**Kick-off: feed-axis servo motor**

Machine builders who buy our 200 V servo drives want a matching motor for feed axes, some of them vertical. We need a 1.3 kW AC servo motor with a holding brake and a serial encoder. Volume is 20,000 a year.

**Duty**
- 8.34 N m continuous at 1,500 rpm, 23.3 N m peak, 3,000 rpm top speed. The drive gives 10.7 A continuous and 28 A for 3 s.
- Continuous rating without a fan, in 40 °C air, bolted to a 400 x 400 x 20 mm steel plate.
- 686 N radial and 343 N axial at the shaft tip. Bearings to last 20,000 hours at rated speed.
- The brake holds 19.6 N m with power off. It releases on 24 V DC ±10% and draws no more than 0.6 A.
- Position to 20 bits a turn, on a 5 V RS-485 link.

**Fit**
- 130 mm square flange, four 9 mm holes on a 145 mm circle, pilot 110 h7 x 6.
- Shaft 22 h6 x 40, tip 58 mm from the flange face, 6 x 6 x 25 key, M5 end thread.
- At most 210 mm behind the flange face, 125 mm above the shaft axis with connectors covered, and 10 kg.
- Existing cables: a four-pin size 18-10 power plug, and small push-on plugs with two pins (brake) and ten (encoder), all entering from one side. Keep a sealed place for one more small connector.

**Surroundings**
- Coolant spray and chips: IP67 with plugs mated, except at the shaft, which must still keep oil out.
- Motors may sit for months in a builder's store before wiring. Connectors must arrive clean.
- Service shops must be able to replace the encoder without dismantling the rest of the motor.

**Our works**
We are a motor factory. Windings must be laid by machine, as we have nobody to insert coils by hand. Final assembly is bench work, without optical alignment equipment.

---

**What the ratings ask**

8.34 N m at 1,500 rpm (157 rad/s) is 1,310 W. The radial load acts at the shaft tip, 70 mm ahead of the front bearing's middle. A vertical axis needs a brake that springs close and current opens. With no fan and a sealed body, winding heat must leave through the frame and flange.

**1. Order along the shaft: bearing, motor, brake, bearing, encoder**

The brake could sit behind the rear bearing. That bearing would then move forward by the brake's 41 mm, and the encoder would ride on a long overhang. I put the brake inboard, which leaves 133.5 mm between bearing centres. The tip load then gives 686 x 203.5 / 133.5 = 1,046 N in front and 360 N behind.

**2. Twelve wound teeth and eight poles**

A distributed winding has crossing end turns and is usually inserted as finished coils, which the works cannot staff. One coil on each of twelve teeth can be needle-wound in place: the slot mouths are 2.4 mm wide, and a little under 2 mm stays free between coils.

The stator bore is 80 mm and the stack 50 mm. Rated torque needs a shear of 8.34 / (2π x 0.04² x 0.05) = 16.6 kPa at the bore, reasonable without a fan. Each coil has 130 turns of 0.6 mm wire, and four in parallel make a phase. I estimate 8.4 N m at 9.4 A and 23.4 N m at 28 A when hot.

Sixteen N45SH magnets sit in two rows offset by 7.5°, half the 15° cogging period of 12 slots and 8 poles. At 3,000 rpm each 19.9 g magnet pulls outward with about 70 N. Adhesive and a 0.3 mm glass band hold it, leaving 0.7 mm of running clearance.

**3. An extruded frame between two castings**

A single cast housing would need draft along the stator bore, and die-cast alloy conducts heat less well. I use a ribbed 6063-T6 extrusion, shrunk over the stack by 0.2 mm on diameter. Aluminium outgrows steel by 11.5 millionths x 80 K x 119 mm = 0.11 mm at 100 °C, so 0.09 mm of grip remains, or 0.055 mm with the frame's bore at its H7 limit.

The end registers are turned from the stator bore after shrinking. This removes shrinking distortion from the rotor's running gap.

**4. Bearings that locate once and slide once**

The front 6206 is fixed both ways: a keeper clamps its outer ring, and a collar and circlip hold its inner ring. The rear 6203 slides as the shaft warms. Its 40 mm outside passes through the brake's 41 mm bore; a 6204, at 47 mm, would not.

A wave washer pressed from 3.55 to 1.9 mm gives 43 x 1.65 = 71 N of preload. An O-ring stops the outer ring from creeping.

At full load the front bearing sees 0.56 x 1,046 + 1.85 x 413 = 1,350 N. With a 19.5 kN rating, fatigue life is (19,500 / 1,350)³ = 3,000 million turns, or 33,000 hours at 1,500 rpm. The C45 shaft's highest nominal bending stress is at the 22 mm shoulder: 686 x 40 / 1,045 = 26 MPa.

**5. A spring brake with a gap set by three sleeves**

Eight springs of 109 N press an armature, a floating disc and a fixed plate together. Two faces at 41.6 mm mean radius need a friction of 19.6 / (2 x 870 x 0.0416) = 0.27. The compound is ordered at 0.35 or more, which gives 25 N m.

Three ground sleeves set the 0.12 mm gap, so the bench has nothing to adjust. The coil's 1,200 turns of 0.355 mm wire come to about 51 ohm, or 0.47 A at 24 V.

The disc slides on a toothed hub. The play that lets it slide also gives the held shaft about half a degree of freedom.

**6. An encoder that centres itself**

A complete encoder on a coupling would add length and another alignment. Here a glass disc sits on a hub drawn into a 1:10 cone in the shaft. Two sensors read opposite sides, so run-out and bearing play cancel in their mean.

A PPS holder centres the board and insulates it from the warm housing. Unevenly spaced screws let the board, right side up, fit only one way. For service, the hub's M3 screw comes out and an M4 screw in the hub's own thread jacks it off the cone.

**7. Connectors and sealing**

A separate terminal box would add a joint to seal, so the box is cast with the rear housing. All three receptacles face up. Two equal small seats stand side by side: the brake uses one, and a plate closes the spare.

Flat gaskets seal the seats, and O-rings squeezed from 1.5 to 1.15 mm seal the housing joints. The shaft seal runs on a hardened 28 mm track at 4.4 m/s at top speed. Its spring side faces out, towards the machine. Facing the front bearing, it would keep grease in but let oil from the machine work past the lip towards the brake. The price is that chips can settle in its open side. A second seal keeps brake dust and grease from the encoder.

Three AWG16 phase leads are laced to the ring carrier; a fourth earths the housing. Soft caps cover the receptacles until wiring.

**Making it at 20,000 a year**

- **Front flange, rear housing, encoder cap:** A380 die castings with draft, and 0.5 mm of stock on machined faces. Cored windows save milling the wire ways.
- **Frame:** sawn extrusion, bored, tapped and trued after shrinking.
- **Laminations:** M400-50A strip with bonding varnish, in progressive dies; two million each of stator and rotor sheets.
- **Keeper, copper rings, balance rings, blanking plate:** flat stampings.
- **Brake armature and plate:** fine-blanked and ground, because flatness and thickness decide the brake.
- **Shaft, brake body, encoder hub:** turned; the shaft's seats are ground.
- **Brake hub:** sintered with its teeth.
- **Bobbin rings, ring carrier, board holder:** moulded PPS-GF40, for heat.
- **Bought:** bearings, seals, magnets, receptacles, code disc, wire, standard hardware.

**Assembly**

1. Shrink the frame on the stack and true it. Wind, connect, lace and varnish the stator.
2. Build the rotor with magnets, brake hub and rear bearing.
3. Clamp the front bearing in the flange, press in the rotor, and fit circlip and seal.
4. Slide the stator over the rotor in a guide, since the magnets pull hard. Fit the front screws.
5. Put the wave washer and the bearing's O-ring into the rear housing, then screw in the finished brake. Slide both on with 24 V on the coil, so the disc can find the hub, and draw the leads up through the windows. Fit the rear screws.
6. Solder and fit the power and brake receptacles.
7. Fit encoder seal, hub, holder and board. Plug in, store the zero and close the cap.
8. Fit key, label and dust caps.

**Check against the brief**

- **Torque:** to be tested. The estimates pass by less than 1%, though 9.4 A leaves current in hand at rated torque. At 28 A there is none: a shortfall needs a longer stack.
- **3,000 rpm on 200 V:** to be tested; I estimate 176 V between lines when cold. The drop under load must still be worked out.
- **Continuous heat:** to be tested. The estimated hot spot is 126 °C against 155 °C for class F.
- **Shaft loads:** met. At the sharp shoulder corner, a factor of 3 gives 78 MPa in bending and 33 MPa in shear at peak torque, together 97 MPa against C45's fatigue limit of about 250 MPa. The keeper's three screws take 114 N each, where an M4 holds thousands.
- **Bearing life:** fatigue passes at 33,000 hours against 20,000; grease life in a warm motor is to be tested.
- **Brake torque:** 25 N m calculated at 0.35 friction; to be tested on every batch of compound.
- **Brake release at 21.6 V:** to be tested; estimated pull is 1,600 N against 870 N.
- **Brake current:** calculated at 0.52 A at 26.4 V and 20 °C, and about 0.56 A with the coil at 0 °C, against 0.6 A. To be measured: the coil needs at least 48 ohm at 20 °C.
- **20 bits over RS-485, without optical alignment:** to be tested. Confirm sensor pads, track radius and working distance before ordering boards. The model's board is still bare: its sensors and circuit must be added.
- **Mounting face, shaft and plugs:** met: 130 mm square, four 9 mm holes on 145 mm, pilot 110 h7 x 6; shaft 22 h6 x 40, tip at 58 mm, 6 x 6 x 25 key, M5 thread; 18-10, two-pin and ten-pin receptacles, all facing up.
- **Size:** met, 189 mm of 210 behind the face and 113.5 mm of 125 above the axis with the power cap on.
- **Mass:** estimated 9.0 kg; to be confirmed by weighing.
- **IP67:** to be tested, with plugs mated.
- **Oil at the shaft:** to be tested in oil spray and chips. If chips reach the lip, a V-ring, and a flat face for its lip, must go ahead of the seal; neither is drawn yet.
- **Spare connector, clean connectors, encoder service:** met, though a new encoder needs its zero stored again.
- **Machine winding:** to be tested. Copper fills half the lined slot, so the winder must lay regular layers.

The brake has little wear allowance: I estimate that the hot coil still lifts across 0.23 mm at low voltage, only 0.11 mm beyond the new gap, or 0.075 mm beyond the widest in tolerance. How many emergency stops that allows must be worked out before release. It is for holding, not for routine stopping.

design.py (build123d, millimetres) builds the pieces and their assembly, and ends with product, the parts list, where each made piece names the folder of its shop programs. Its other words: bodies: what moves as one, the first standing still; joins: how the copies of a body hold; joints: a tree, each at 0 in the pose drawn; after: joints that move first; stops: copies that meet at the end of a range; springs: their two ends; order: each copy with the way it comes from, and how far; show: about six seconds of the product at work; along: threaded on before the wire is fixed; in_place: wound, tied or threaded where it sits; carries: the load of its use; yearly: how many are made in a year; spec: the ratings, loads, sizes and flows of such a product; drives: what moves each axis; harnesses: wires and cables with their ends, holds and runs, cut to length; tolerances: datums, sizes and fits that matter, by piece. Part 1 of 2:

FILE: design.py
"""AC servo motor, 130 mm flange, 1.3 kW, with holding brake and serial encoder."""
import math

from build123d import *


# Pieces are built about z, the shaft's axis: z = 0 is the flange face, +z the rear, +y up.
# Turned outlines are lists of (radius, z) or (radius, z, corner radius).

# ---- General
STOCK = 0.5  # on cast faces that are machined
DRAFT = 1
LEAD_IN = 0.5
SPIGOT_PLAY, CAP_PLAY = 0.02, 0.09  # of the two bearing housings in the frame, and of the encoder cap
SPIGOT_L = 4.5
CORD, GLAND_DEPTH, GLAND_W = 1.5, 1.15, 2.1  # the joint faces squeeze the O-rings into their recesses
CLEAR = {2.5: 2.9, 3: 3.4, 4: 4.5, 6: 6.6}  # clearance holes by thread

# ---- Front flange: 130 servo face, pilot 110 h7, four holes on PCD 145
FLANGE, FLANGE_CORNERS, FLANGE_BLEND, FLANGE_T = 130, 165, 17, 12
AXIS_HEIGHT = FLANGE / 2
PILOT_R, PILOT_L = 55, 6
MOUNT_R, MOUNT_HOLE, MOUNT_BOSS = 72.5, 9, 14
JACK_ANGLE, JACK_THREAD = 53.5, 4
GROOVE_IN, GROOVE_OUT, GROOVE_FLOOR = 32, 49, 5
WEB_BACK, CORING_FLOOR, RECESS_FLOOR, RECESS_RIM, RECESS_FROM = 9.5, 3, 6.5, 1.9, 16
NOTCH_W, NOTCH_DEPTH = 11, 7.5
TIE_SCREW, TIE_TAP = (-33, 59), 17.5  # M6, one on each side
SEAL_R, SEAL_Z, SEAL_W, SEAL_STOP_R = 23.5, -5.5, 5, 21.5  # the whole seal stands over the shaft's hardened track
FRONT_BEARING, FRONT_BEARING_Z = (30, 62, 16), 4  # 6206
KEEPER_Z = FRONT_BEARING_Z + FRONT_BEARING[2]
KEEPER_IN, KEEPER_OUT, KEEPER_T, KEEPER_SCREW_R, KEEPER_TAP = 27, 40.3, 2, 36, 10.3
HUB_FACE_Z = KEEPER_Z - 0.2  # the bearing stands proud, so that the keeper clamps its outer ring
THIRDS = (30, 150, 270)

# ---- Frame
FRAME_Z0, FRAME_Z1, WAIST_R, RIB_TIP = 19, 81, 63.5, 64.7
FIN_T, FINS, LONE_FIN = 1.8, (27.1, 32.3, 37.5), -21.7
BLOCK_IN, BLOCK_OUT = FINS[0] - FIN_T / 2, FINS[-1] + FIN_T / 2
FLUTE_DEPTH = 0.6
FRONT_BORE_R, STATOR_R, REAR_BORE_R, STACK_STOP_R, REGISTER_L = 59, 59.5, 60, 58.7, 5

# ---- Rear housing
TAB_L, LUG_L, BAR_HALF, RELIEF, RELIEF_R = 4, 11, 23, (-35, 58.5), 6.5
STEP_Z, REAR_Z, BARREL_R, FIN_END_R = 117, 143, 57.7, 62
REAR_FINS, REAR_FIN_PITCH, REAR_FIN_ROOT, REAR_FIN_END = 11, 6, 2.7, 1.8
ENCODER_Z, ENCODER_R, ENCODER_BORE_R, EAR_R, EAR_W, EAR_ANGLE, EAR_TAP = 162, 42, 38, 46.5, 7.5, 60, 8.3
HUMP_R, HUMP_HALF, HUMP_END, HUMP_WALL = 52.5, 22, 156, 3
BRAKE_SEAT_Z, BRAKE_SEAT_R, BRAKE_REGISTER_L, BRAKE_PLAY, BRAKE_SCREW_R = 139, 39, 3, 0.3, 29
REAR_BEARING, REAR_BEARING_Z = (17, 40, 12), 139.5  # 6203, which passes through the brake
WAVE_Z = REAR_BEARING_Z + REAR_BEARING[2]
WAVE_FREE, WAVE_FITTED = 3.55, 1.9  # the seat squeezes the wave washer from its free to its working height, where it preloads both bearings with 70 N
CREEP_Z, CREEP_W, CREEP_DEPTH = 144.5, 2, 1.3  # an O-ring lets the outer ring slide, but not creep round
REAR_SEAL, REAR_SEAL_Z, BOSS_R, BOSS_BORE_R = (15, 24, 5), 155, 25, 10
EARTH_R, EARTH_ANGLE, EARTH_Z, EARTH_RIB, EARTH_TAP, EARTH_LUG_T, LOCK_WASHER_T = 52.5, 30, 97.5, 9.5, 11.5, 0.8, 0.5
CHANNEL_R, CHANNEL_HALF = 58.4, 20.5  # the way of the brake's leads under the connector box

# ---- Connector box, cast with the rear housing
BOX_FRONT_HALF, BOX_REAR_HALF, BOX_TOP, BOX_BLEND, BOX_BOSS_R = 23.1, 22.4, 71, 1, 3.1
SAVER_Z, SAVER_L, SAVER_W, SAVER_DEPTH = 118.15, 42, 2.7, 10  # cores the thick wall behind the tower
POWER_Z, POWER_TOP, POWER_FLANGE, POWER_PITCH, POWER_POCKET_R, POWER_TAP = 99, 81.5, 35, 27, 14.5, 7.2
SMALL_Z, SMALL_X, SMALL_FLANGE, SMALL_PITCH, SMALL_POCKET_R, SMALL_TAP = 130.5, 11.2, 22, 17, 7, 6.3
POWER_FLANGE_T, SMALL_FLANGE_T, POWER_BARREL, SMALL_BARREL = 3, 1.5, (14.3, 22), (8, 9.5)
POWER_CUPS, SMALL_CUPS, POWER_PIN_PITCH, SMALL_PIN_PITCH = 14, 8, 8, 2.6  # solder cups below the flanges
GASKET_T, GASKET_GAP, GASKET_LAND = 0.6, 0.5, 2  # free, squeezed, and the width that seals
CAPTIVE_WASHERS, SPRING_WASHER_T = {2.5: (0.5, 0.6), 3: (0.5, 0.7)}, 1.6  # plain and spring washer by thread; under the rear M6 screws

# ---- Encoder cap
CAP_END, CAP_R, CAP_WALL, CAP_FLANGE_T, CAP_SPIGOT_L = 189, 34.5, 2.5, 3.5, 4
CAP_BOSS_X, CAP_BOSS_Z, CAP_BOSS_W, CAP_BOSS_TOP, CAP_PAD_L, CAP_OPENING_DEPTH = -11.5, 177.5, 23.5, 40, 23.4, 19

# ---- Stator: 12 teeth, star, four coils in parallel a phase; hot, it gives 8.4 N m at 9.4 A and 23.4 at 28 A
TEETH, BORE_R, STACK_Z, SHEET, SHEETS, SHRINK_FIT = 12, 40, 25, 0.5, 100, 0.2  # the fit still grips in a frame at 100 C
STACK_L = SHEET * SHEETS  # stacks are built to height, +-0.25, by leaving out or adding sheets
STACK_END = STACK_Z + STACK_L
TOOTH_HALF, TOOTH_IN, TOOTH_OUT, SHOE = 5.5, 42.2, 52.5, ((38, 8.95), (40.5, 9.6))
BOBBIN_IN, BOBBIN_OUT, BOBBIN_END, CHEEK_T, CHEEK_IN, CHEEK_OUT = 41, 56, 2.8, 1.4, 7.8, 10.3
LINER_T, LINER_CUFF, LINER_MOUTH = 0.25, 2.7, 3  # the cuff is the creepage from wire to iron
WEDGE_R, WEDGE_W, WEDGE_T, WEDGE_TIP_R, WEDGE_CUFF = 42.2, 7, 0.5, 53.9, 5
COIL_INSET, COIL_IN, COIL_OUT = 0.3, 4.7, 7.3
COIL_LEAD, COIL_END = (44.5, 3.2), 1.6  # the ends are skeined and tinned
CARRIER_Z = STACK_END + CHEEK_OUT
CARRIER_IN, CARRIER_OUT, CARRIER_WALL, CARRIER_H = 47.2, 56, 1.5, 6.8
RING_IN, RING_OUT, RING_T, FILM_T, RING_TAB_W, RING_HOLE = 48.6, 53, 0.8, 0.5, 4.4, 1.8
TERMINAL_R, TERMINAL_ANGLE, TERMINAL_W = 44, 15, 4.5
PHASE_TURNS = (120, 150, 180)
LEAD_LEANS = (0, 35, 50)  # the nearer a terminal lies to the brake, the flatter its lead is soldered on
LACING_R, LACING_ANGLES, LACING_T, LACING_W, BUNDLE_D = 51, (110, 140), 0.4, 2, 4.2
LACING_Z = CARRIER_Z + CARRIER_H + LACING_T + BUNDLE_D / 2
LACING_NOTCH = (13, 1.5)  # the lacing passes under the carrier, through notches in the bobbin ring

# ---- Shaft: end 22 h6 x 40 with a DIN 6885 key and an M5 centre thread
SHAFT_TIP, SHAFT_R, SHOULDER_Z, SHOULDER_R, TIP_TAP = -58, 11, -18, 14, 13.5
KEY_W, KEY_DEPTH, KEY_L, KEY_Z = 6, 3.5, 25, -44
JOURNAL_Z, JOURNAL_FIT, COLLAR_R = 0.3, 0.01, 19
FRONT_CLIP, HUB_CLIP, CLIP_PLAY = (14.3, 1.5, 3.5, 5), (11.95, 1.2, 3, 4.4), 0.1  # DIN 471 30 and 25: groove radius, thickness, width, lug
CORE_SEAT_R, KNURL_FIT, CORE_KEY_FLOOR, NECK_R, HUB_SEAT_R, HUB_FIT, REAR_SHOULDER_R = 17, 0.06, 15, 14.5, 12.5, 0.012, 11
SHAFT_END, TAPER_R, TAPER_SLOPE, TAPER_DEPTH, END_TAP = 161, 4.625, 0.05, 8.5, 17  # the 9.25 encoder cone, 1:10
CENTRES = ((SHAFT_TIP, 1, 3.5), (SHAFT_END, -1, 5.3))  # end, way in, radius at the mouth

# ---- Rotor: 8 poles, north and south by turns, in two offset rows
POLES, SKEW, CORE_R, MAGNET_T, MAGNET_EDGE, MAGNET_HALF_ANGLE = 8, 7.5, 34, 5, 2, 21.3
ROTOR_R = CORE_R + MAGNET_T
CORE_RIB, CORE_HOLE_R, CORE_HOLE, TONGUE_PLAY = (0.8, 1.2), 24, 4, 0.1
BAND_T, BALANCE_R, BALANCE_T, MAGNET_PLAY = 0.3, 31, 2, 0.1

# ---- Brake: 870 N of springs on two faces at R 41.6 hold the rated 19.6 N m from a friction of 0.27, and 29 N m at 0.4.
# At 120 C and 21.6 V the coil pulls 1600 N across the new gap, and still lifts across 0.23
BRAKE_R, BRAKE_BORE_R, BRAKE_FACE_Z, BRAKE_GAP, BRAKE_TAP, RIB_NOTCH = 53, 20.5, 112, 0.12, 8.3, 10.4
WELL_IN, WELL_OUT, WELL_DEPTH, CUP_WALL, CUP_DRAFT, POTTING_T = 32.5, 46, 21.5, 1.1, 0.6, 1
LEAD_HOLE, LEAD_ANGLE, LEAD_Z = 5, 90, 127
ARMATURE_T, DISC_T, DISC_R, PLATE_T, PLATE_BORE_R, LINING_IN, LINING_STEP = 5.8, 4, 45, 3.8, 30, 38, 0.55
DISC_BOSS_R, DISC_BOSS_L = 27.5, 5
ARMATURE_Z = BRAKE_FACE_Z - BRAKE_GAP - ARMATURE_T
DISC_Z = ARMATURE_Z - DISC_T
PLATE_Z = DISC_Z - PLATE_T
SLEEVE_AT_R, SLEEVE_D, SLEEVE_BORE, SLEEVE_TAP, SLEEVE_ANGLES = 49.3, 7, 4.2, 9, (90, 210, 330)
SLEEVE_L = BRAKE_FACE_Z - DISC_Z
SPRINGS, SPRING_AT_R, SPRING_D, SPRING_WIRE, SPRING_L, SPRING_FREE, SPRING_COILS, SPRING_POCKET = 8, 26.3, 8, 1.5, 24, 30.7, 11.5, 8.5
HUB_Z, HUB_L, HUB_KEY_L, HUB_LEAD, SPLINES, SPLINE_ROOT, SPLINE_TIP, SPLINE_W = 88.5, 16, 14, 1, 12, 21, 24, 5.4
HUB_END, HUB_SEAT_END = HUB_Z + HUB_L, HUB_Z + HUB_L + 4

# ---- Encoder: two sensors face the track from opposite sides, so that run-out and bearing play cancel
CODE_Z, CODE_R, CODE_BORE_R, CODE_T, TRACK_R = 163.3, 13, 5.8, 1, 10.7
CODE_HUB_Z0, CODE_SEAT_Z, CODE_SCREW_Z, CODE_HUB_Z1, CODE_HUB_R, CODE_HEAD_R = 153.5, 161.8, 162.5, 165.5, 7.3, 3
CODE_JACK_THREAD = 4  # the hub's screw passes through it
CHAMBER_R, HOLDER_WALL, HOLDER_SPIGOT_L, HOLDER_PLAY = 18.5, 2, 1.5, 0.08
BOARD_Z, BOARD_R, BOARD_T, BOARD_SOCKET = 167, 28, 1.6, (0, -14)
POST_R, POST_D, POST_TAP, POST_ANGLES = 23.5, 6.5, 7, (45, 135, 270)  # uneven, so that the board fits one way

LABEL_Z, LABEL_L, LABEL_ANGLE, LABEL_T = 29, 42, 19, 0.15

MOTOR = Location(Plane(origin=(0, 0, AXIS_HEIGHT), x_dir=(0, 1, 0), z_dir=(1, 0, 0)))
ON_FLOOR = (Align.CENTER, Align.CENTER, Align.MIN)
HANGING = (Align.CENTER, Align.CENTER, Align.MAX)
QUARTERS = (0, 90, 180, 270)


def turned(point, angle):
    c, s = math.cos(math.radians(angle)), math.sin(math.radians(angle))
    return (point[0] * c - point[1] * s, point[0] * s + point[1] * c)


def polar(radius, angle):
    return turned((radius, 0), angle)


def square(pitch, x=0, y=0):
    return [(x + i * pitch / 2, y + j * pitch / 2) for i, j in ((-1, -1), (1, -1), (1, 1), (-1, 1))]


def top_face(x, y, z):
    """A connector's seat: its z points up."""
    return Plane(origin=(x, y, z), x_dir=(0, 0, 1), z_dir=(0, 1, 0))


TIE_SCREWS = [turned(TIE_SCREW, a) for a in QUARTERS]
MOUNT_HOLES = [polar(MOUNT_R, 45 + a) for a in QUARTERS]
JACK_HOLES = [polar(MOUNT_R, JACK_ANGLE + a) for a in QUARTERS]
KEEPER_SCREWS = [polar(KEEPER_SCREW_R, a) for a in THIRDS]
BRAKE_SCREWS = [polar(BRAKE_SCREW_R, a + 180 / SPRINGS) for a in QUARTERS]
SLEEVES = [polar(SLEEVE_AT_R, a) for a in SLEEVE_ANGLES]
SPRING_SEATS = [polar(SPRING_AT_R, 360 / SPRINGS * i) for i in range(SPRINGS)]
EARS = [polar(EAR_R, EAR_ANGLE + a) for a in QUARTERS]
POSTS = [polar(POST_R, a) for a in POST_ANGLES]
EARTH = polar(EARTH_R, EARTH_ANGLE)
POWER_SEAT = top_face(0, POWER_TOP, POWER_Z)
BRAKE_SEAT, BLANK_SEAT = top_face(SMALL_X, BOX_TOP, SMALL_Z), top_face(-SMALL_X, BOX_TOP, SMALL_Z)
ENCODER_SEAT = top_face(CAP_BOSS_X, CAP_BOSS_TOP, CAP_BOSS_Z)


def mouth(r, z, way):
    """The chamfered mouth of a bore that runs from z in the direction way."""
    return [(r + LEAD_IN, z), (r, z + way * LEAD_IN)]


def nose(r, z, way):
    """The chamfered end of a round that runs from z in the direction way."""
    return [(r - LEAD_IN, z), (r, z + way * LEAD_IN)]


def spigot(bore_r, face_z, length, inner_r, outer_r, play=SPIGOT_PLAY):
    """A spigot and the joint face round it; length is signed."""
    r, end = bore_r - play / 2, face_z + length
    return [(inner_r, end), *nose(r, end, -math.copysign(1, length)), (r, face_z), (outer_r, face_z)]


def gland(r, z, way):
    """The O-ring's recess at the mouth of a bore."""
    floor = z + way * GLAND_DEPTH
    return [(r + GLAND_W, z), (r + GLAND_W, floor), (r + 0.3, floor), (r, floor + way * 0.3)]


def cone(z, stock=0.0):
    """A point on the encoder cone."""
    return (TAPER_R + TAPER_SLOPE * (z - SHAFT_END) + stock, z)


# ---- Machined outlines
SWING_R = FLANGE_CORNERS / 2 + 1
PILOT_CUT = [*nose(PILOT_R, -PILOT_L, 1), (PILOT_R, 0), (SWING_R, 0)]
SEAL_CUT = [*mouth(SEAL_R, -PILOT_L, 1), (SEAL_R, SEAL_Z + SEAL_W), (SEAL_STOP_R - 1, SEAL_Z + SEAL_W)]
FLANGE_SPIGOT_CUT = spigot(FRONT_BORE_R, FRAME_Z0, SPIGOT_L, 55, SWING_R)
FRONT_SEAT_CUT = [(KEEPER_OUT + 3, HUB_FACE_Z), *mouth(FRONT_BEARING[1] / 2, HUB_FACE_Z, -1), (FRONT_BEARING[1] / 2, FRONT_BEARING_Z), (SEAL_STOP_R - 1, FRONT_BEARING_Z)]
# The frame's registers and faces are turned after it is shrunk on, from the stator's bore
FRAME_REAR_CUT = [*gland(REAR_BORE_R, FRAME_Z1, -1), (REAR_BORE_R, FRAME_Z1 - REGISTER_L), (STATOR_R, FRAME_Z1 - REGISTER_L - LEAD_IN)]
FRAME_FRONT_CUT = [*gland(FRONT_BORE_R, FRAME_Z0, 1), (FRONT_BORE_R, FRAME_Z0 + REGISTER_L), (STACK_STOP_R, FRAME_Z0 + REGISTER_L)]
STACK_SEAT_CUT = [(STATOR_R, STACK_Z), (STACK_STOP_R, STACK_Z)]
HOUSING_SPIGOT_CUT = spigot(REAR_BORE_R, FRAME_Z1, -SPIGOT_L, 56, 77)
BRAKE_REGISTER_R, REAR_SEAT_R, WAVE_SEAT_Z, WAVE_SEAT_IN = BRAKE_R + BRAKE_PLAY / 2, REAR_BEARING[1] / 2, WAVE_Z + WAVE_FITTED, 15
REAR_SEAT_CUT = [(BRAKE_SEAT_R + 1, BRAKE_SEAT_Z), *mouth(REAR_SEAT_R, BRAKE_SEAT_Z, 1), (REAR_SEAT_R, WAVE_SEAT_Z), (WAVE_SEAT_IN, WAVE_SEAT_Z)]
ENCODER_FACE_CUT = [(BOSS_BORE_R, ENCODER_Z), (EAR_R + EAR_W, ENCODER_Z)]
HOLDER_SEAT_R, HOLDER_SEAT_Z, REAR_SEAL_R, REAR_TRACK_R = CHAMBER_R + HOLDER_WALL, ENCODER_Z - HOLDER_SPIGOT_L - 0.2, REAR_SEAL[1] / 2, REAR_SEAL[0] / 2
HOLDER_SEAT_CUT = [*mouth(HOLDER_SEAT_R, ENCODER_Z, -1), (HOLDER_SEAT_R, HOLDER_SEAT_Z), *mouth(REAR_SEAL_R, HOLDER_SEAT_Z, -1), (REAR_SEAL_R, REAR_SEAL_Z), (BOSS_BORE_R - 0.5, REAR_SEAL_Z)]
ENCODER_BORE_CUT = [*gland(ENCODER_BORE_R, ENCODER_Z, -1), (ENCODER_BORE_R, ENCODER_Z - SPIGOT_L), (ENCODER_BORE_R - 1.2, ENCODER_Z - SPIGOT_L - 0.7)]
CAP_SPIGOT_CUT = spigot(ENCODER_BORE_R, ENCODER_Z, -CAP_SPIGOT_L, 33, EAR_R + EAR_W, CAP_PLAY)
FRONT_JOURNAL_R, REAR_JOURNAL_R = (FRONT_BEARING[0] + JOURNAL_FIT) / 2, (REAR_BEARING[0] + JOURNAL_FIT) / 2
CORE_Z0, CORE_Z1 = STACK_Z - BALANCE_T, STACK_END + BALANCE_T + 1
KNURL_R, HUB_JOURNAL_R = CORE_SEAT_R + KNURL_FIT / 2, HUB_SEAT_R + HUB_FIT / 2


def shaft_front(stock=0.0):
    """From the tip to the collar; stock is left on the ground rounds."""
    end, track, journal = SHAFT_R + stock, SHOULDER_R + stock, FRONT_JOURNAL_R + stock
    return [(SHAFT_R - LEAD_IN, SHAFT_TIP), (end, SHAFT_TIP + LEAD_IN + stock), (end, SHOULDER_Z), (SHOULDER_R - 0.7, SHOULDER_Z), (track, SHOULDER_Z + 2 + 3 * stock), (track, JOURNAL_Z),
            *nose(journal, JOURNAL_Z, 1), (journal, KEEPER_Z), *nose(COLLAR_R, KEEPER_Z, 1), (COLLAR_R, CORE_Z0)]


def shaft_rear(stock=0.0):
    """From the encoder end to the collar."""
    track, journal, seat = REAR_TRACK_R + stock, REAR_JOURNAL_R + stock, HUB_JOURNAL_R + stock
    return [(REAR_TRACK_R - 0.7, SHAFT_END), (track, SHAFT_END - 2 - 3 * stock), (track, WAVE_Z + LEAD_IN), *nose(journal, WAVE_Z + LEAD_IN, -1), (journal, REAR_BEARING_Z),
            (REAR_SHOULDER_R, REAR_BEARING_Z), (REAR_SHOULDER_R, HUB_SEAT_END), (HUB_SEAT_R - LEAD_IN, HUB_SEAT_END), (seat, HUB_SEAT_END - LEAD_IN - stock), (seat, HUB_Z), (NECK_R, HUB_Z), (NECK_R, CORE_Z1),
            *nose(KNURL_R, CORE_Z1, -1), (KNURL_R, CORE_Z0)]


HUB_LEAD_CUT = [(SPLINE_TIP - HUB_LEAD, HUB_L), (SPLINE_TIP + 0.5, HUB_L - HUB_LEAD - 0.5)]
CODE_HUB_CUT = [(cone(CODE_HUB_Z0)[0] - 0.3, CODE_HUB_Z0), cone(CODE_HUB_Z0 + 0.3), cone(CODE_SEAT_Z), *nose(CODE_BORE_R - 0.015, CODE_SEAT_Z, 1),
                (CODE_BORE_R - 0.015, CODE_Z + CODE_T), (CODE_HUB_R, CODE_Z + CODE_T), (CODE_HUB_R, CODE_HUB_Z1)]
# The rear housing's inside as cast
HOUSING_ROOM = [(57.1, FRAME_Z1 - SPIGOT_L - STOCK), (56.4, 110), (54.9, 115), (54.4, BRAKE_SEAT_Z - BRAKE_REGISTER_L - 2), (BRAKE_REGISTER_R + 0.1, BRAKE_SEAT_Z - BRAKE_REGISTER_L),
                (BRAKE_REGISTER_R, BRAKE_SEAT_Z + STOCK), (BRAKE_SEAT_R + 0.5, BRAKE_SEAT_Z + STOCK), (BRAKE_SEAT_R - 0.5, BRAKE_SEAT_Z - STOCK), (REAR_SEAT_R - 0.3, BRAKE_SEAT_Z - STOCK),
                (REAR_SEAT_R - 0.7, WAVE_SEAT_Z - STOCK), (WAVE_SEAT_IN + 1, WAVE_SEAT_Z - STOCK), (WAVE_SEAT_IN + 0.3, WAVE_SEAT_Z + 0.2), (BOSS_BORE_R, WAVE_SEAT_Z + 0.2)]


# ---- Shared sketches
def section(points):
    """The half section of a round body."""
    with BuildSketch(Plane.XZ) as half:
        with BuildLine():
            Polyline(*[p[:2] for p in points], close=True)
        make_face()
        for r, z, radius in [p for p in points if len(p) == 3]:
            fillet(half.vertices().sort_by_distance((r, z, 0))[0], radius)
    return half.sketch


def swarf(outline, z):
    """What a turning cut takes away: all between its outline and the level z."""
    return section([*outline, (outline[-1][0], z), (outline[0][0], z)])


def ribs(spans, z, root=45):
    """Ribs that stand out to the square, alike on the four sides; each span is (from, to) along the side."""
    with BuildSketch(Plane.XY.offset(z)) as plan:
        for angle in QUARTERS:
            for a, b in spans:
                Polygon(*[turned(p, angle) for p in ((a, root), (b, root), (b, RIB_TIP), (a, RIB_TIP))], align=None)
    return plan.sketch


def fin(at):
    return (at - FIN_T / 2, at + FIN_T / 2)


def lobes(inner, outer, width, angles, z):
    """Radial lobes with round ends, centred at the two radii."""
    with BuildSketch(Plane.XY.offset(z)) as plan:
        for angle in angles:
            with Locations(polar((inner + outer) / 2, angle)):
                SlotCenterToCenter(outer - inner, width, rotation=angle)
    return plan.sketch


def annulus(inner, outer, holes=(), hole_d=0):
    with BuildSketch() as plan:
        Circle(outer)
        Circle(inner, mode=Mode.SUBTRACT)
        if holes:
            with Locations(*holes):
                Circle(hole_d / 2, mode=Mode.SUBTRACT)
    return plan.sketch


def connector_square(side, pitch, hole_d, bore_r=0):
    with BuildSketch() as plan:
        RectangleRounded(side, side, 2.5)
        with Locations(*square(pitch)):
            Circle(hole_d / 2, mode=Mode.SUBTRACT)
        if bore_r:
            Circle(bore_r, mode=Mode.SUBTRACT)
    return plan.sketch


def spline_outline(play=0.0):
    with BuildSketch() as plan:
        with PolarLocations(SPLINE_ROOT, SPLINES):
            RectangleRounded(2 * (SPLINE_TIP - SPLINE_ROOT + 1.5 * play), SPLINE_W + 2 * play, 0.6)
        Circle(SPLINE_ROOT + 1.5 * play)
    return plan.sketch


# ---- Housings
def flange_outline(inset=0.0):
    with BuildSketch() as plan:
        Rectangle(FLANGE - 2 * inset, FLANGE - 2 * inset)
        Circle(FLANGE_CORNERS / 2 - inset, mode=Mode.INTERSECT)
        fillet(plan.vertices(), FLANGE_BLEND - inset)
    return plan.sketch


def screw_notches():
    """Room for the heads of the front screws."""
    with BuildPart() as notches:
        with BuildSketch(Plane.XY.offset(-2 * STOCK)):
            for angle in QUARTERS:
                with Locations(turned((TIE_SCREW[0], TIE_SCREW[1] + 5), angle)):
                    SlotCenterToCenter(10, NOTCH_W + 0.6, rotation=angle + 90)
        extrude(amount=NOTCH_DEPTH + 2 * STOCK, taper=2)
    return notches.part


def core_pins(places, d, z, length):
    """Tapered pins of the rear die, from the level z forward."""
    with BuildPart() as pins:
        with BuildSketch(Plane.XY.offset(z)), Locations(*places):
            Circle(d / 2)
        extrude(amount=-length, taper=2)
    return pins.part


def flange_casting():
    back, hub_end, lip = FRAME_Z0 + STOCK, KEEPER_Z + STOCK, SEAL_Z + SEAL_W - STOCK
    with BuildPart() as casting:
        extrude(Plane.XY.offset(-STOCK) * flange_outline(), FLANGE_T + STOCK, taper=DRAFT)
        # The plate's corners are cored from behind, round the bosses of their holes
        with BuildSketch(Plane.XY.offset(FLANGE_T)):
            add(flange_outline(RECESS_RIM))
            add(lobes(MOUNT_R, FLANGE_CORNERS / 2, MOUNT_BOSS, [45 + a for a in QUARTERS], 0), mode=Mode.SUBTRACT)
            add(ribs([(BLOCK_IN, MOUNT_HOLES[0][0] + 4)], 0, JACK_HOLES[0][1] - JACK_THREAD), mode=Mode.SUBTRACT)
            Rectangle(FLANGE, 2 * RECESS_FROM, mode=Mode.SUBTRACT)
            Rectangle(2 * RECESS_FROM, FLANGE, mode=Mode.SUBTRACT)
        extrude(amount=RECESS_FLOOR - FLANGE_T, taper=2, mode=Mode.SUBTRACT)
        # The collar carries the frame's ribs forward to the plate
        extrude(ribs([(-BLOCK_OUT, -BLOCK_IN), fin(LONE_FIN), (BLOCK_IN, BLOCK_OUT)], FLANGE_T), back - FLANGE_T, taper=DRAFT)
        extrude(ribs([(-BLOCK_OUT - 1.6, LONE_FIN + FIN_T), (BLOCK_IN - 0.4, BLOCK_OUT + 0.4)], RECESS_FLOOR), FLANGE_T - RECESS_FLOOR, taper=2)
        Cylinder(WAIST_R - 3, 4 * back, mode=Mode.SUBTRACT)
        # Seal hub, groove, pilot, collar, spigot and bearing hub
        revolve(section([(SEAL_STOP_R, FRONT_BEARING_Z + STOCK), (SEAL_STOP_R + 0.2, lip), (SEAL_R - 0.75, lip), (SEAL_R - 0.3, -PILOT_L),
                         (GROOVE_IN, -PILOT_L, 0.8), (GROOVE_IN + 0.5, 1, 3), (GROOVE_IN + 4.5, GROOVE_FLOOR, 3), (GROOVE_OUT - 0.7, GROOVE_FLOOR, 3),
                         (GROOVE_OUT, -PILOT_L, 0.8), (PILOT_R + 0.35, -PILOT_L), (PILOT_R + 0.6, -STOCK), (WAIST_R + 0.3, -STOCK), (WAIST_R - 0.05, back),
                         (FRONT_BORE_R + 0.6, back), (FRONT_BORE_R + 0.4, back + SPIGOT_L), (56.9, back + SPIGOT_L), (56.5, CORING_FLOOR, 1),
                         (52.3, CORING_FLOOR, 1), (51.8, WEB_BACK, 3), (36, WEB_BACK, 2), (35.5, hub_end), (30.7, hub_end), (30.2, FRONT_BEARING_Z + STOCK)]), Axis.Z)
        # Lugs and ribs in the groove, over the bosses of the keeper's screws
        extrude(lobes(KEEPER_SCREW_R - 6, KEEPER_SCREW_R - 1.5, 9.2, THIRDS, GROOVE_FLOOR), -9.5, taper=3)
        extrude(lobes(KEEPER_SCREW_R, GROOVE_OUT, 4, THIRDS, GROOVE_FLOOR + 1), -5, taper=3)
        with BuildSketch(Plane.XY.offset(WEB_BACK - 1)), PolarLocations(KEEPER_SCREW_R, 3, THIRDS[0]):
            Circle(4.2)
        extrude(amount=hub_end - WEB_BACK + 1, taper=1.5)
        revolve(section([(25.6, FRONT_BEARING_Z + 1), (26, 0), (28.2, 0), (28.6, FRONT_BEARING_Z + 1)]), Axis.Z, mode=Mode.SUBTRACT)  # coring behind the seal
        add(screw_notches(), mode=Mode.SUBTRACT)
        add(core_pins(MOUNT_HOLES, MOUNT_HOLE - 2 * STOCK, FLANGE_T, FLANGE_T + STOCK), mode=Mode.SUBTRACT)
        add(core_pins(JACK_HOLES, JACK_THREAD - 2 * STOCK, FLANGE_T, FLANGE_T - CORING_FLOOR), mode=Mode.SUBTRACT)
        add(core_pins(TIE_SCREWS, CLEAR[6] - STOCK, back, back - NOTCH_DEPTH), mode=Mode.SUBTRACT)
        add(core_pins([turned((FINS[1], TIE_SCREW[1] - 1), a) for a in QUARTERS], 7.5, back, back - CORING_FLOOR), mode=Mode.SUBTRACT)
    return casting.part


def make_front_flange():
    with BuildPart() as flange:
        add(flange_casting())
        for outline, z in ((PILOT_CUT, -10), (SEAL_CUT, -10), (FLANGE_SPIGOT_CUT, 30), (FRONT_SEAT_CUT, 30)):
            revolve(swarf(outline, z), Axis.Z, mode=Mode.SUBTRACT)
        for places, d in ((MOUNT_HOLES, MOUNT_HOLE), (JACK_HOLES, JACK_THREAD), (TIE_SCREWS, CLEAR[6])):
            with Locations(*places):
                Hole(d / 2)
        with Locations(*[(*p, HUB_FACE_Z) for p in KEEPER_SCREWS]):
            Hole(2, KEEPER_TAP)
    return flange.part


def frame_profile():
    with BuildSketch() as profile:
        Circle(WAIST_R)
        add(ribs([(-BLOCK_OUT, -BLOCK_IN), fin(LONE_FIN), *map(fin, FINS)], 0))
        # Two shallow flutes along each screw block
        for angle in QUARTERS:
            for a, b in zip(FINS, FINS[1:]):
                with Locations(turned((-(a + b) / 2, RIB_TIP), angle)):
                    RectangleRounded(b - a - FIN_T, 2 * FLUTE_DEPTH, 0.4, rotation=angle, mode=Mode.SUBTRACT)
        roots = [v for v in profile.vertices() if abs(math.hypot(v.X, v.Y) - WAIST_R) < 0.01 and min(abs(v.X), abs(v.Y)) > 1]
        fillet(roots, 0.8)
        flanks = [e for e in profile.edges().filter_by(GeomType.LINE) if e.length > 3]
        fillet([v for e in flanks for v in e.vertices() if max(abs(v.X), abs(v.Y)) > RIB_TIP - 0.01], 0.5)
    return profile.sketch


def make_frame():
    with BuildPart() as frame:
        extrude(Plane.XY.offset(FRAME_Z0) * frame_profile(), FRAME_Z1 - FRAME_Z0)
        revolve(section([(0, FRAME_Z1), *FRAME_REAR_CUT, *STACK_SEAT_CUT, *FRAME_FRONT_CUT[::-1], (0, FRAME_Z0)]), Axis.Z, mode=Mode.SUBTRACT)
        for z, way in ((FRAME_Z0, ON_FLOOR), (FRAME_Z1, HANGING)):
            with Locations(*[(*p, z) for p in TIE_SCREWS]):
                Cylinder(3, TIE_TAP, align=way, mode=Mode.SUBTRACT)
    return frame.part


def crown(inner, outer, half, z):
    """The top of a ring, so far to each side of the middle."""
    with BuildSketch(Plane.XY.offset(z)) as plan:
        Rectangle(2 * half, outer + 1, align=(Align.CENTER, Align.MIN))
        add(annulus(inner, outer), mode=Mode.INTERSECT)
        fillet(plan.vertices(), 2)
    return plan.sketch


def housing_room():
    front, floor = HOUSING_ROOM[0][1], BRAKE_SEAT_Z + STOCK
    with BuildPart() as room:
        revolve(section([(0, front), *HOUSING_ROOM, (0, HOUSING_ROOM[-1][1])]), Axis.Z)
        extrude(crown(ENCODER_R, CHANNEL_R, CHANNEL_HALF, front), BRAKE_SEAT_Z - BRAKE_REGISTER_L - front, taper=0.8)
        extrude(crown(ENCODER_BORE_R + HUMP_WALL, HUMP_R - HUMP_WALL, HUMP_HALF - HUMP_WALL, floor), HUMP_END - HUMP_WALL - floor, taper=3)
        # The rib takes the earth screw, and is the key that clocks the brake
        extrude(lobes(EARTH_R, STATOR_R, EARTH_RIB, [EARTH_ANGLE], floor), EARTH_Z - floor, taper=DRAFT, mode=Mode.SUBTRACT)
    return room.part


def wire_windows():
    """The cored ways from the connectors' seats into the housing, between the bosses of their screws."""
    with BuildPart() as windows:
        for seat, side, pitch in ((POWER_SEAT, POWER_FLANGE, POWER_PITCH), (BRAKE_SEAT, SMALL_FLANGE, SMALL_PITCH), (BLANK_SEAT, SMALL_FLANGE, SMALL_PITCH)):
            with BuildSketch(seat) as window:
                Rectangle(side - 2 * GASKET_LAND, side - 2 * GASKET_LAND)
                with Locations(*square(pitch)):
                    Circle(BOX_BOSS_R, mode=Mode.SUBTRACT)
                fillet(window.vertices(), 1.3)
            extrude(amount=BRAKE_R - 4 - seat.origin.Y, taper=1.8)
        with BuildSketch(top_face(0, BOX_TOP, SAVER_Z)):
            SlotOverall(SAVER_L, SAVER_W, rotation=90)
        extrude(amount=-SAVER_DEPTH, taper=2.2)
    return windows.part


def housing_casting():
    front, rim = FRAME_Z1 - STOCK, ENCODER_Z + STOCK
    with BuildPart() as casting:
        # Fins on the sides and underneath; their tips carry on the cone of the plain front part
        with BuildSketch(Plane.XZ.offset(44)):
            with GridLocations(REAR_FIN_PITCH, 1, REAR_FINS, 1):
                Polygon((-REAR_FIN_ROOT / 2, STEP_Z), (REAR_FIN_ROOT / 2, STEP_Z), (REAR_FIN_END / 2, REAR_Z), (-REAR_FIN_END / 2, REAR_Z), align=None)
        bank = extrude(amount=22)
        with Locations(Rot(0, 0, 90), Rot(0, 0, -90)):
            add(bank)
        revolve(section([(0, front), (70, front), (70, STEP_Z), (BARREL_R + 0.6, STEP_Z), (BARREL_R, REAR_Z), (0, REAR_Z)]), Axis.Z)
        revolve(section([(0, front), (WAIST_R, front), (FIN_END_R, REAR_Z, 2.5), (0, REAR_Z)]), Axis.Z, mode=Mode.INTERSECT)
        # Connector box, blended into the barrel, and the power connector's tower
        with BuildSketch(top_face(0, BOX_TOP, 0)):
            Polygon((front, -BOX_FRONT_HALF), (REAR_Z, -BOX_REAR_HALF), (REAR_Z, BOX_REAR_HALF), (front, BOX_FRONT_HALF), align=None)
        extrude(amount=ENCODER_R - BOX_TOP)
        fillet([e for e in casting.edges() if BOX_REAR_HALF < abs(e.center().X) < BOX_FRONT_HALF and 0 < e.center().Y < WAIST_R and e.length > 20], BOX_BLEND)
        with BuildSketch(top_face(0, BOX_TOP, POWER_Z)):
            RectangleRounded(POWER_FLANGE + 0.6, POWER_FLANGE + 0.6, 2.8)
        extrude(amount=POWER_TOP - BOX_TOP, taper=1.5)
        # Screw lugs with a channel behind each, and the tabs and bars that close the ends of the frame's fins
        extrude(ribs([(-BLOCK_OUT - 0.3, -BLOCK_IN)], front), LUG_L + STOCK, taper=DRAFT)
        extrude(ribs([(-BAR_HALF, BAR_HALF), (BLOCK_IN, BLOCK_OUT)], front), TAB_L + STOCK, taper=2 * DRAFT)
        add(core_pins(TIE_SCREWS, CLEAR[6] - STOCK, FRAME_Z1 + LUG_L, LUG_L + STOCK), mode=Mode.SUBTRACT)
        with BuildSketch(Plane.XY.offset(FRAME_Z1 + LUG_L)), Locations(*[turned(RELIEF, a) for a in QUARTERS]):
            Circle(RELIEF_R)
        extrude(amount=REAR_Z - FRAME_Z1 - LUG_L, taper=-DRAFT, mode=Mode.SUBTRACT)
        # Spigot, encoder mount with its hump and ears, bearing boss and the bosses of the board's screws
        revolve(section([(50, front), (REAR_BORE_R + 0.6, front), (REAR_BORE_R + 0.4, front - SPIGOT_L), (50, front - SPIGOT_L)]), Axis.Z)
        extrude(crown(ENCODER_BORE_R + 1, HUMP_R, HUMP_HALF, REAR_Z), HUMP_END - REAR_Z, taper=2)
        extrude(lobes(ENCODER_R + 0.5, EAR_R, EAR_W + 0.7, [EAR_ANGLE + a for a in QUARTERS], REAR_Z), rim - REAR_Z, taper=DRAFT)
        revolve(section([(37.1, REAR_Z), (ENCODER_R + 0.5, REAR_Z), (ENCODER_R, rim), (37.7, rim)]), Axis.Z)
        revolve(section([(BOSS_BORE_R - 0.6, REAR_Z), (BOSS_R, REAR_Z), (BOSS_R - 0.5, rim), (HOLDER_SEAT_R - 0.3, rim), (HOLDER_SEAT_R - 0.7, 157, 1), (15.4, 157, 1), (15.1, HOLDER_SEAT_Z + STOCK),
                         (REAR_SEAL_R - 0.3, HOLDER_SEAT_Z + STOCK), (REAR_SEAL_R - 0.7, REAR_SEAL_Z + STOCK), (BOSS_BORE_R + 0.2, REAR_SEAL_Z + STOCK), HOUSING_ROOM[-1]]), Axis.Z)
        with BuildSketch(Plane.XY.offset(REAR_Z)), Locations(*POSTS):
            Circle(POST_D / 2 + 0.3)
        extrude(amount=rim - REAR_Z, taper=1.5)
        add(housing_room(), mode=Mode.SUBTRACT)
        add(wire_windows(), mode=Mode.SUBTRACT)
    return casting.part


def make_rear_housing():
    with BuildPart() as housing:
        add(housing_casting())
        for outline, z in ((HOUSING_SPIGOT_CUT, 70), (REAR_SEAT_CUT, 130), (ENCODER_FACE_CUT, 170), (ENCODER_BORE_CUT, 170), (HOLDER_SEAT_CUT, 170)):
            revolve(swarf(outline, z), Axis.Z, mode=Mode.SUBTRACT)
        extrude(Plane.XY.offset(CREEP_Z) * annulus(WAVE_SEAT_IN, REAR_SEAT_R + CREEP_DEPTH), CREEP_W, mode=Mode.SUBTRACT)
        for places, z, d, depth in ((TIE_SCREWS, FRAME_Z1 + LUG_L, CLEAR[6], LUG_L), (BRAKE_SCREWS, REAR_Z, CLEAR[4], REAR_Z - BRAKE_SEAT_Z),
                                    (EARS, ENCODER_Z, 3, EAR_TAP), (POSTS, ENCODER_Z, 2.5, POST_TAP), ([EARTH], EARTH_Z + EARTH_TAP, 4, EARTH_TAP)):
            with Locations(*[(*p, z) for p in places]):
                Cylinder(d / 2, depth, align=HANGING, mode=Mode.SUBTRACT)
        with Locations(POWER_SEAT), Locations(*square(POWER_PITCH)):
            Hole(1.5, POWER_TAP)
        with Locations(BRAKE_SEAT, BLANK_SEAT), Locations(*square(SMALL_PITCH)):
            Hole(1.25, SMALL_TAP)
    return housing.part


def cap_room():
    rim, inner, floor = ENCODER_Z - STOCK - CAP_SPIGOT_L, CAP_R - CAP_WALL, CAP_END - CAP_WALL
    return section([(0, rim), (35, rim), (34.8, rim + 3), (inner + 0.7, rim + 5), (inner, floor, 1.5), (0, floor)])


def cap_opening():
    """The cored way from the connector's seat into the cap."""
    with BuildPart() as opening:
        with BuildSketch(ENCODER_SEAT.offset(1)):
            Circle(SMALL_POCKET_R + 1)
        extrude(amount=-CAP_OPENING_DEPTH, taper=2)
    return opening.part


def cap_casting():
    front, flange_back = ENCODER_Z - STOCK, ENCODER_Z + CAP_FLANGE_T
    with BuildPart() as casting:
        revolve(section([(0, front - CAP_SPIGOT_L), (ENCODER_BORE_R + 0.35, front - CAP_SPIGOT_L), (ENCODER_BORE_R + 0.55, front), (ENCODER_R, front),
                         (ENCODER_R - 0.15, flange_back), (CAP_R + 0.5, flange_back, 1), (CAP_R, CAP_END, 1.5), (0, CAP_END)]), Axis.Z)
        extrude(lobes(ENCODER_R - 2, EAR_R, EAR_W, [EAR_ANGLE + a for a in QUARTERS], front), flange_back - front, taper=2)
        with BuildSketch(Plane.XY.offset(front)):
            with Locations((CAP_BOSS_X, CAP_BOSS_TOP + 0.8)):
                Rectangle(CAP_BOSS_W, 25, align=(Align.CENTER, Align.MAX))
        extrude(amount=CAP_END - front, taper=DRAFT)
        add(cap_opening(), mode=Mode.SUBTRACT)
        revolve(cap_room(), Axis.Z, mode=Mode.SUBTRACT)
    return casting.part


def make_encoder_cap():
    with BuildPart() as cap:
        add(cap_casting())
        revolve(swarf(CAP_SPIGOT_CUT, 150), Axis.Z, mode=Mode.SUBTRACT)
        with Locations(*[(*p, ENCODER_Z) for p in EARS]):
            Hole(CLEAR[3] / 2, CAP_FLANGE_T)
        with Locations(ENCODER_SEAT):
            Box(CAP_PAD_L, CAP_BOSS_W + 2, 4 * STOCK, align=ON_FLOOR, mode=Mode.SUBTRACT)
            with Locations(*square(SMALL_PITCH)):
                Hole(1.25, SMALL_TAP)
    return cap.part


def make_bearing_keeper():
    with BuildPart() as keeper:
        extrude(annulus(KEEPER_IN, KEEPER_OUT, KEEPER_SCREWS, CLEAR[4]), KEEPER_T)
    return keeper.part


# ---- Stator
def slot_outline():
    """One slot, between the tooth on +x and the next."""
    pitch = 360 / TEETH
    flank = [*SHOE, (TOOTH_IN, TOOTH_HALF), (TOOTH_OUT, TOOTH_HALF)]
    return [*flank, (TOOTH_OUT, TOOTH_OUT * math.tan(math.radians(pitch / 2))), *[turned((u, -v), pitch) for u, v in flank[::-1]]]


def make_stator_lamination():
    with BuildPart() as lamination:
        with BuildSketch():
            add(annulus(BORE_R, STATOR_R + SHRINK_FIT / 2))
            with PolarLocations(0, TEETH):
                Polygon(*slot_outline(), align=None, mode=Mode.SUBTRACT)
        extrude(amount=SHEET)
    return lamination.part


def make_slot_liner():
    with BuildPart() as liner:
        with BuildSketch():
            slot = Polygon(*slot_outline()[1:-1], align=None)
            offset(slot, -LINER_T, mode=Mode.SUBTRACT)
            with PolarLocations(BORE_R, 1, 180 / TEETH):
                Rectangle(10, LINER_MOUTH, mode=Mode.SUBTRACT)
        extrude(amount=STACK_L + 2 * LINER_CUFF)
    return liner.part


def make_slot_wedge():
    """It shuts the liner's mouth, and its stem parts the two phases in the slot on +x."""
    with BuildPart() as wedge:
        with BuildSketch(), Locations((WEDGE_R, 0)):
            Rectangle(WEDGE_T, WEDGE_W, align=(Align.MIN, Align.CENTER))
            Rectangle(WEDGE_TIP_R - WEDGE_R, WEDGE_T, align=(Align.MIN, Align.CENTER))
        extrude(amount=STACK_L + 2 * WEDGE_CUFF)
    return wedge.part


def make_bobbin_ring():
    """The ends of all twelve bobbins in one moulding; it lies on the stack at z = 0, and the liners' cuffs clock it."""
    wall = BOBBIN_OUT - CHEEK_T
    with BuildPart() as bobbin:
        with BuildSketch():
            add(annulus(BOBBIN_IN - 0.2, BOBBIN_OUT))
            with PolarLocations(0, TEETH):
                Polygon(*slot_outline(), align=None, mode=Mode.SUBTRACT)
        extrude(amount=BOBBIN_END)
        # The wire bends over these edges
        fillet([e for e in bobbin.edges().group_by(Axis.Z)[-1] if math.isclose(e.length, TOOTH_OUT - TOOTH_IN)], 0.7)
        revolve(section([(wall, BOBBIN_END), (BOBBIN_OUT, BOBBIN_END), (BOBBIN_OUT - 0.15, CHEEK_OUT), (wall + 0.15, CHEEK_OUT)]), Axis.Z)
        with BuildSketch(Plane.XY.offset(BOBBIN_END)), PolarLocations(BOBBIN_IN + CHEEK_T / 2, TEETH):
            Rectangle(CHEEK_T, 2 * TOOTH_HALF - 1.6)
        extrude(amount=CHEEK_IN - BOBBIN_END, taper=DRAFT)
        with BuildSketch(Plane.XY.offset(CHEEK_OUT)), PolarLocations(wall, TEETH, 180 / TEETH):
            Rectangle(4 * CHEEK_T, LACING_NOTCH[0])
        extrude(amount=-LACING_NOTCH[1], taper=5, mode=Mode.SUBTRACT)
    return bobbin.part


def make_stator_coil():
    """The envelope of the turns, with both ends led out to the rings; z = 0 is the stack's middle."""
    wide, long = 2 * (TOOTH_HALF + COIL_INSET), STACK_L + 2 * BOBBIN_END
    with BuildPart() as coil:
        for u, build in ((TOOTH_IN + COIL_INSET, COIL_IN), (TOOTH_OUT - COIL_INSET, COIL_OUT)):
            with BuildSketch(Plane.YZ.offset(u)):
                RectangleRounded(wide + 2 * build, long + 2 * build, build + COIL_INSET)
        loft(ruled=True)
        with BuildSketch(Plane.YZ):
            RectangleRounded(wide, long, COIL_INSET)
        extrude(amount=STATOR_R, mode=Mode.SUBTRACT)
        with BuildSketch(Plane.XY.offset(long / 2 + 1)), Locations(COIL_LEAD, (COIL_LEAD[0], -COIL_LEAD[1])):
            Circle(COIL_END / 2)
        extrude(amount=CARRIER_Z + CARRIER_H - STACK_END - BOBBIN_END - 1.5)
    return coil.part


def make_ring_carrier():
    rim = CARRIER_OUT - CARRIER_WALL
    with BuildPart() as carrier:
        revolve(section([(CARRIER_IN, 0), (CARRIER_OUT, 0), (CARRIER_OUT - 0.1, CARRIER_H), (rim + 0.1, CARRIER_H), (rim, CARRIER_WALL), (CARRIER_IN + 0.05, CARRIER_WALL)]), Axis.Z)
    return carrier.part


def bus_ring(tabs, side, terminal):
    """A ring with a pierced tab for one end of each of its coils."""
    with BuildSketch() as plan:
        add(annulus(RING_IN, RING_OUT))
        with PolarLocations(0, tabs), Locations((COIL_LEAD[0], side * COIL_LEAD[1])):
            with Locations((3, 0)):
                SlotCenterToCenter(6, RING_TAB_W)
            Circle(RING_HOLE / 2, mode=Mode.SUBTRACT)
        if terminal:
            add(lobes(TERMINAL_R, RING_IN + 1, TERMINAL_W, [TERMINAL_ANGLE], 0))
            with Locations(polar(TERMINAL_R, TERMINAL_ANGLE)):  # the lead is put through and bent over before it is soldered
                Circle(RING_HOLE / 2, mode=Mode.SUBTRACT)
    return plan.sketch


def make_phase_ring():
    with BuildPart() as ring:
        extrude(bus_ring(TEETH // 3, -1, True), RING_T)
    return ring.part


def make_star_ring():
    with BuildPart() as ring:
        extrude(bus_ring(TEETH, 1, False), RING_T)
    return ring.part

def make_ring_insulator():
    with BuildPart() as film:
        extrude(annulus(CARRIER_IN, CARRIER_OUT - CARRIER_WALL - 0.1), FILM_T)
    return film.part


def make_lacing():
    """Its turns go round the carrier and its rings, and a hitch round the phase leads."""
    stack = (CARRIER_OUT - CARRIER_IN, CARRIER_H)
    with BuildPart() as lacing:
        with BuildSketch(Plane.XZ):
            for grow, mode in ((LACING_T, Mode.ADD), (0.02, Mode.SUBTRACT)):
                with Locations(((CARRIER_IN + CARRIER_OUT) / 2, CARRIER_Z + CARRIER_H / 2)):
                    RectangleRounded(*[side + 2 * grow for side in stack], grow, mode=mode)
                with Locations((LACING_R, LACING_Z)):
                    Circle(BUNDLE_D / 2 + grow, mode=mode)
        extrude(amount=LACING_W / 2, both=True)
    return lacing.part


# ---- Rotor
KEYWAYS = ((KEY_Z, KEY_L, SHAFT_R - KEY_DEPTH), (HUB_Z + HUB_L / 2, HUB_KEY_L, HUB_SEAT_R - KEY_DEPTH),
           ((STACK_Z + CORE_Z1) / 2, CORE_Z1 - STACK_Z + KEY_W, CORE_KEY_FLOOR))  # middle, length, floor


def make_shaft():
    with BuildPart() as shaft:
        revolve(section([(0, SHAFT_TIP), *shaft_front(), *shaft_rear()[::-1], (0, SHAFT_END)]), Axis.Z)
        for (r, thick, *_), z, way in ((FRONT_CLIP, FRONT_BEARING_Z, -1), (HUB_CLIP, HUB_END, 1)):
            extrude(Plane.XY.offset(z) * annulus(r, COLLAR_R), way * (thick + CLIP_PLAY), mode=Mode.SUBTRACT)
        for z, length, floor in KEYWAYS:
            with BuildSketch(top_face(0, floor, z)):
                SlotOverall(length, KEY_W)
            extrude(amount=KEY_W, mode=Mode.SUBTRACT)
        with Locations((0, 0, SHAFT_TIP)):
            Cylinder(2.5, TIP_TAP, align=ON_FLOOR, mode=Mode.SUBTRACT)
        with Locations((0, 0, SHAFT_END)):
            Hole(1.5, END_TAP)
        revolve(section([(0, SHAFT_END), cone(SHAFT_END), cone(SHAFT_END - TAPER_DEPTH), (0, SHAFT_END - TAPER_DEPTH)]), Axis.Z, mode=Mode.SUBTRACT)
        # 60 degree centres for turning and grinding
        for z, way, r in CENTRES:
            revolve(section([(0, z), (r, z), (0, z + way * r * math.sqrt(3))]), Axis.Z, mode=Mode.SUBTRACT)
    return shaft.part


def make_rotor_lamination():
    """Its tongue lies half the skew off a pole: the rear pack is a front pack turned over."""
    with BuildPart() as lamination:
        with BuildSketch():
            add(annulus(CORE_SEAT_R, CORE_R, [polar(CORE_HOLE_R, 360 / POLES * i - SKEW / 2) for i in range(POLES)], CORE_HOLE))
            with PolarLocations(CORE_R, POLES, 180 / POLES - SKEW / 2):  # ribs that locate the magnets
                Rectangle(2 * CORE_RIB[0], CORE_RIB[1])
            with Locations((0, CORE_KEY_FLOOR + 2 * TONGUE_PLAY)):
                RectangleRounded(KEY_W - TONGUE_PLAY, KEY_DEPTH, 0.3, align=(Align.CENTER, Align.MIN))
        extrude(amount=SHEET)
    return lamination.part


def make_magnet():
    half, edge = MAGNET_HALF_ANGLE, CORE_R + MAGNET_EDGE
    with BuildPart() as magnet:
        with BuildSketch():
            with BuildLine():
                ThreePointArc(polar(edge, -half), (ROTOR_R, 0), polar(edge, half))
                Line(polar(edge, half), polar(CORE_R, half))
                ThreePointArc(polar(CORE_R, half), (CORE_R, 0), polar(CORE_R, -half))
                Line(polar(CORE_R, -half), polar(edge, -half))
            make_face()
        extrude(amount=STACK_L / 2 - MAGNET_PLAY)
    return magnet.part


def make_balance_ring():
    with BuildPart() as ring:
        extrude(annulus(CORE_SEAT_R, BALANCE_R), BALANCE_T)
    return ring.part


def make_magnet_band():
    with BuildPart() as band:
        extrude(annulus(ROTOR_R, ROTOR_R + BAND_T), STACK_L)
    return band.part


# ---- Brake
def lead_way():
    return Plane(origin=(*polar(WELL_OUT - 3, LEAD_ANGLE), LEAD_Z), z_dir=(*polar(1, LEAD_ANGLE), 0))


def make_brake_body():
    with BuildPart() as body:
        revolve(section([*mouth(BRAKE_BORE_R, BRAKE_FACE_Z, 1), (BRAKE_BORE_R, BRAKE_SEAT_Z), *nose(BRAKE_R, BRAKE_SEAT_Z, -1), *nose(BRAKE_R, BRAKE_FACE_Z, 1)[::-1]]), Axis.Z)
        extrude(lobes(EARTH_R, STATOR_R, RIB_NOTCH, [EARTH_ANGLE], BRAKE_FACE_Z), BRAKE_SEAT_Z - BRAKE_FACE_Z, mode=Mode.SUBTRACT)
        extrude(Plane.XY.offset(BRAKE_FACE_Z) * annulus(WELL_IN, WELL_OUT), WELL_DEPTH, mode=Mode.SUBTRACT)
        for places, d, depth in ((SPRING_SEATS, SPRING_POCKET, SPRING_L - BRAKE_GAP), (SLEEVES, 4, SLEEVE_TAP)):
            with Locations(*[(*p, BRAKE_FACE_Z) for p in places]):
                Cylinder(d / 2, depth, align=ON_FLOOR, mode=Mode.SUBTRACT)
        with Locations(*[(*p, BRAKE_SEAT_Z) for p in BRAKE_SCREWS]):
            Hole(2, BRAKE_TAP)
        with Locations(lead_way()):
            Cylinder(LEAD_HOLE / 2, 15, align=ON_FLOOR, mode=Mode.SUBTRACT)
    return body.part


CUP_FLOOR, CUP_RIM = BRAKE_FACE_Z + WELL_DEPTH, BRAKE_FACE_Z + 0.5


def cup_room(z0, z1, wall=CUP_WALL):
    """The section between two levels, so far inside the coil cup's outer faces."""
    inset = [0.05 + wall + (z - CUP_RIM) * math.tan(math.radians(CUP_DRAFT)) for z in (z0, z1)]
    return section([(WELL_IN + inset[0], z0), (WELL_OUT - inset[0], z0), (WELL_OUT - inset[1], z1), (WELL_IN + inset[1], z1)])


def cup_notch():
    """The way of the coil's leads through the cup's wall."""
    with BuildPart() as notch:
        with BuildSketch(Plane.XY.offset(CUP_RIM)), PolarLocations(WELL_OUT, 1, LEAD_ANGLE):
            Rectangle(6, LEAD_HOLE + 2.4)
        extrude(amount=LEAD_Z + LEAD_HOLE / 2 - CUP_RIM, taper=4)
    return notch.part


def make_coil_cup():
    with BuildPart() as cup:
        revolve(cup_room(CUP_RIM, CUP_FLOOR, 0), Axis.Z)
        revolve(cup_room(CUP_RIM, CUP_FLOOR - CUP_WALL), Axis.Z, mode=Mode.SUBTRACT)
        add(cup_notch(), mode=Mode.SUBTRACT)
    return cup.part


def make_brake_coil():
    with BuildPart() as coil:
        revolve(cup_room(CUP_RIM + POTTING_T, CUP_FLOOR - CUP_WALL, CUP_WALL + 0.1), Axis.Z)
    return coil.part


def make_potting():
    with BuildPart() as resin:
        revolve(cup_room(CUP_RIM, CUP_RIM + POTTING_T), Axis.Z)
    return resin.part


def make_lead_bush():
    with BuildPart() as bush:
        extrude(annulus(LEAD_HOLE / 2 - 1, LEAD_HOLE / 2), BRAKE_R - WELL_OUT)
    return bush.part


def brake_outline(bore_r, guides):
    """A plate of the brake, notched to pass the housing's rib whichever way it lies; guides are slots for the sleeves."""
    with BuildSketch() as plan:
        add(annulus(bore_r, BRAKE_R))
        with PolarLocations(EARTH_R, len(SLEEVES), EARTH_ANGLE):
            Circle(RIB_NOTCH / 2, mode=Mode.SUBTRACT)
        if guides:
            add(lobes(SLEEVE_AT_R, BRAKE_R + 5, SLEEVE_D + 0.3, SLEEVE_ANGLES, 0), mode=Mode.SUBTRACT)
        fillet([v for v in plan.vertices() if math.hypot(v.X, v.Y) > BRAKE_R - 0.01 and abs(v.Y) > 1], 1)
    return plan.sketch


def make_brake_armature():
    with BuildPart() as armature:
        extrude(brake_outline(BRAKE_BORE_R, True), ARMATURE_T)
    return armature.part


def make_brake_plate():
    with BuildPart() as plate:
        extrude(brake_outline(PLATE_BORE_R, False), PLATE_T)
        with Locations(*SLEEVES):
            Hole(CLEAR[4] / 2)
    return plate.part


def make_friction_disc(stock=0.0):
    with BuildPart() as disc:
        revolve(section([(0, -DISC_BOSS_L), (DISC_BOSS_R - 0.3, -DISC_BOSS_L), (DISC_BOSS_R, LINING_STEP, 1.5), (LINING_IN - 1, LINING_STEP), (LINING_IN, -stock), (DISC_R - 0.1, -stock),
                         (DISC_R, DISC_T + stock), (LINING_IN, DISC_T + stock), (LINING_IN - 1, DISC_T - LINING_STEP), (0, DISC_T - LINING_STEP)]), Axis.Z)
        # The teeth have draft, and a mouth that leads the hub in
        for z, play in ((-DISC_BOSS_L, 0.8), (1 - DISC_BOSS_L, 0.18), (DISC_T, 0.08)):
            with BuildSketch(Plane.XY.offset(z)):
                add(spline_outline(play))
        loft(ruled=True, mode=Mode.SUBTRACT)
    return disc.part


def hub_outline(bore_r=HUB_SEAT_R):
    with BuildSketch() as plan:
        add(spline_outline())
        Circle(bore_r, mode=Mode.SUBTRACT)
        RectangleRounded(KEY_W + 0.02, HUB_SEAT_R + 3, 0.8, align=(Align.CENTER, Align.MIN), mode=Mode.SUBTRACT)  # keyway for a DIN 6885 key
    return plan.sketch


def make_brake_hub():
    with BuildPart() as hub:
        extrude(hub_outline(), HUB_L)
        revolve(swarf(HUB_LEAD_CUT, HUB_L + 1), Axis.Z, mode=Mode.SUBTRACT)
    return hub.part


def make_brake_sleeve():
    with BuildPart() as sleeve:
        extrude(annulus(SLEEVE_BORE / 2, SLEEVE_D / 2), SLEEVE_L)
    return sleeve.part


def make_brake_spring():
    with BuildPart() as spring:
        extrude(annulus(SPRING_D / 2 - SPRING_WIRE, SPRING_D / 2), SPRING_L)
    return spring.part
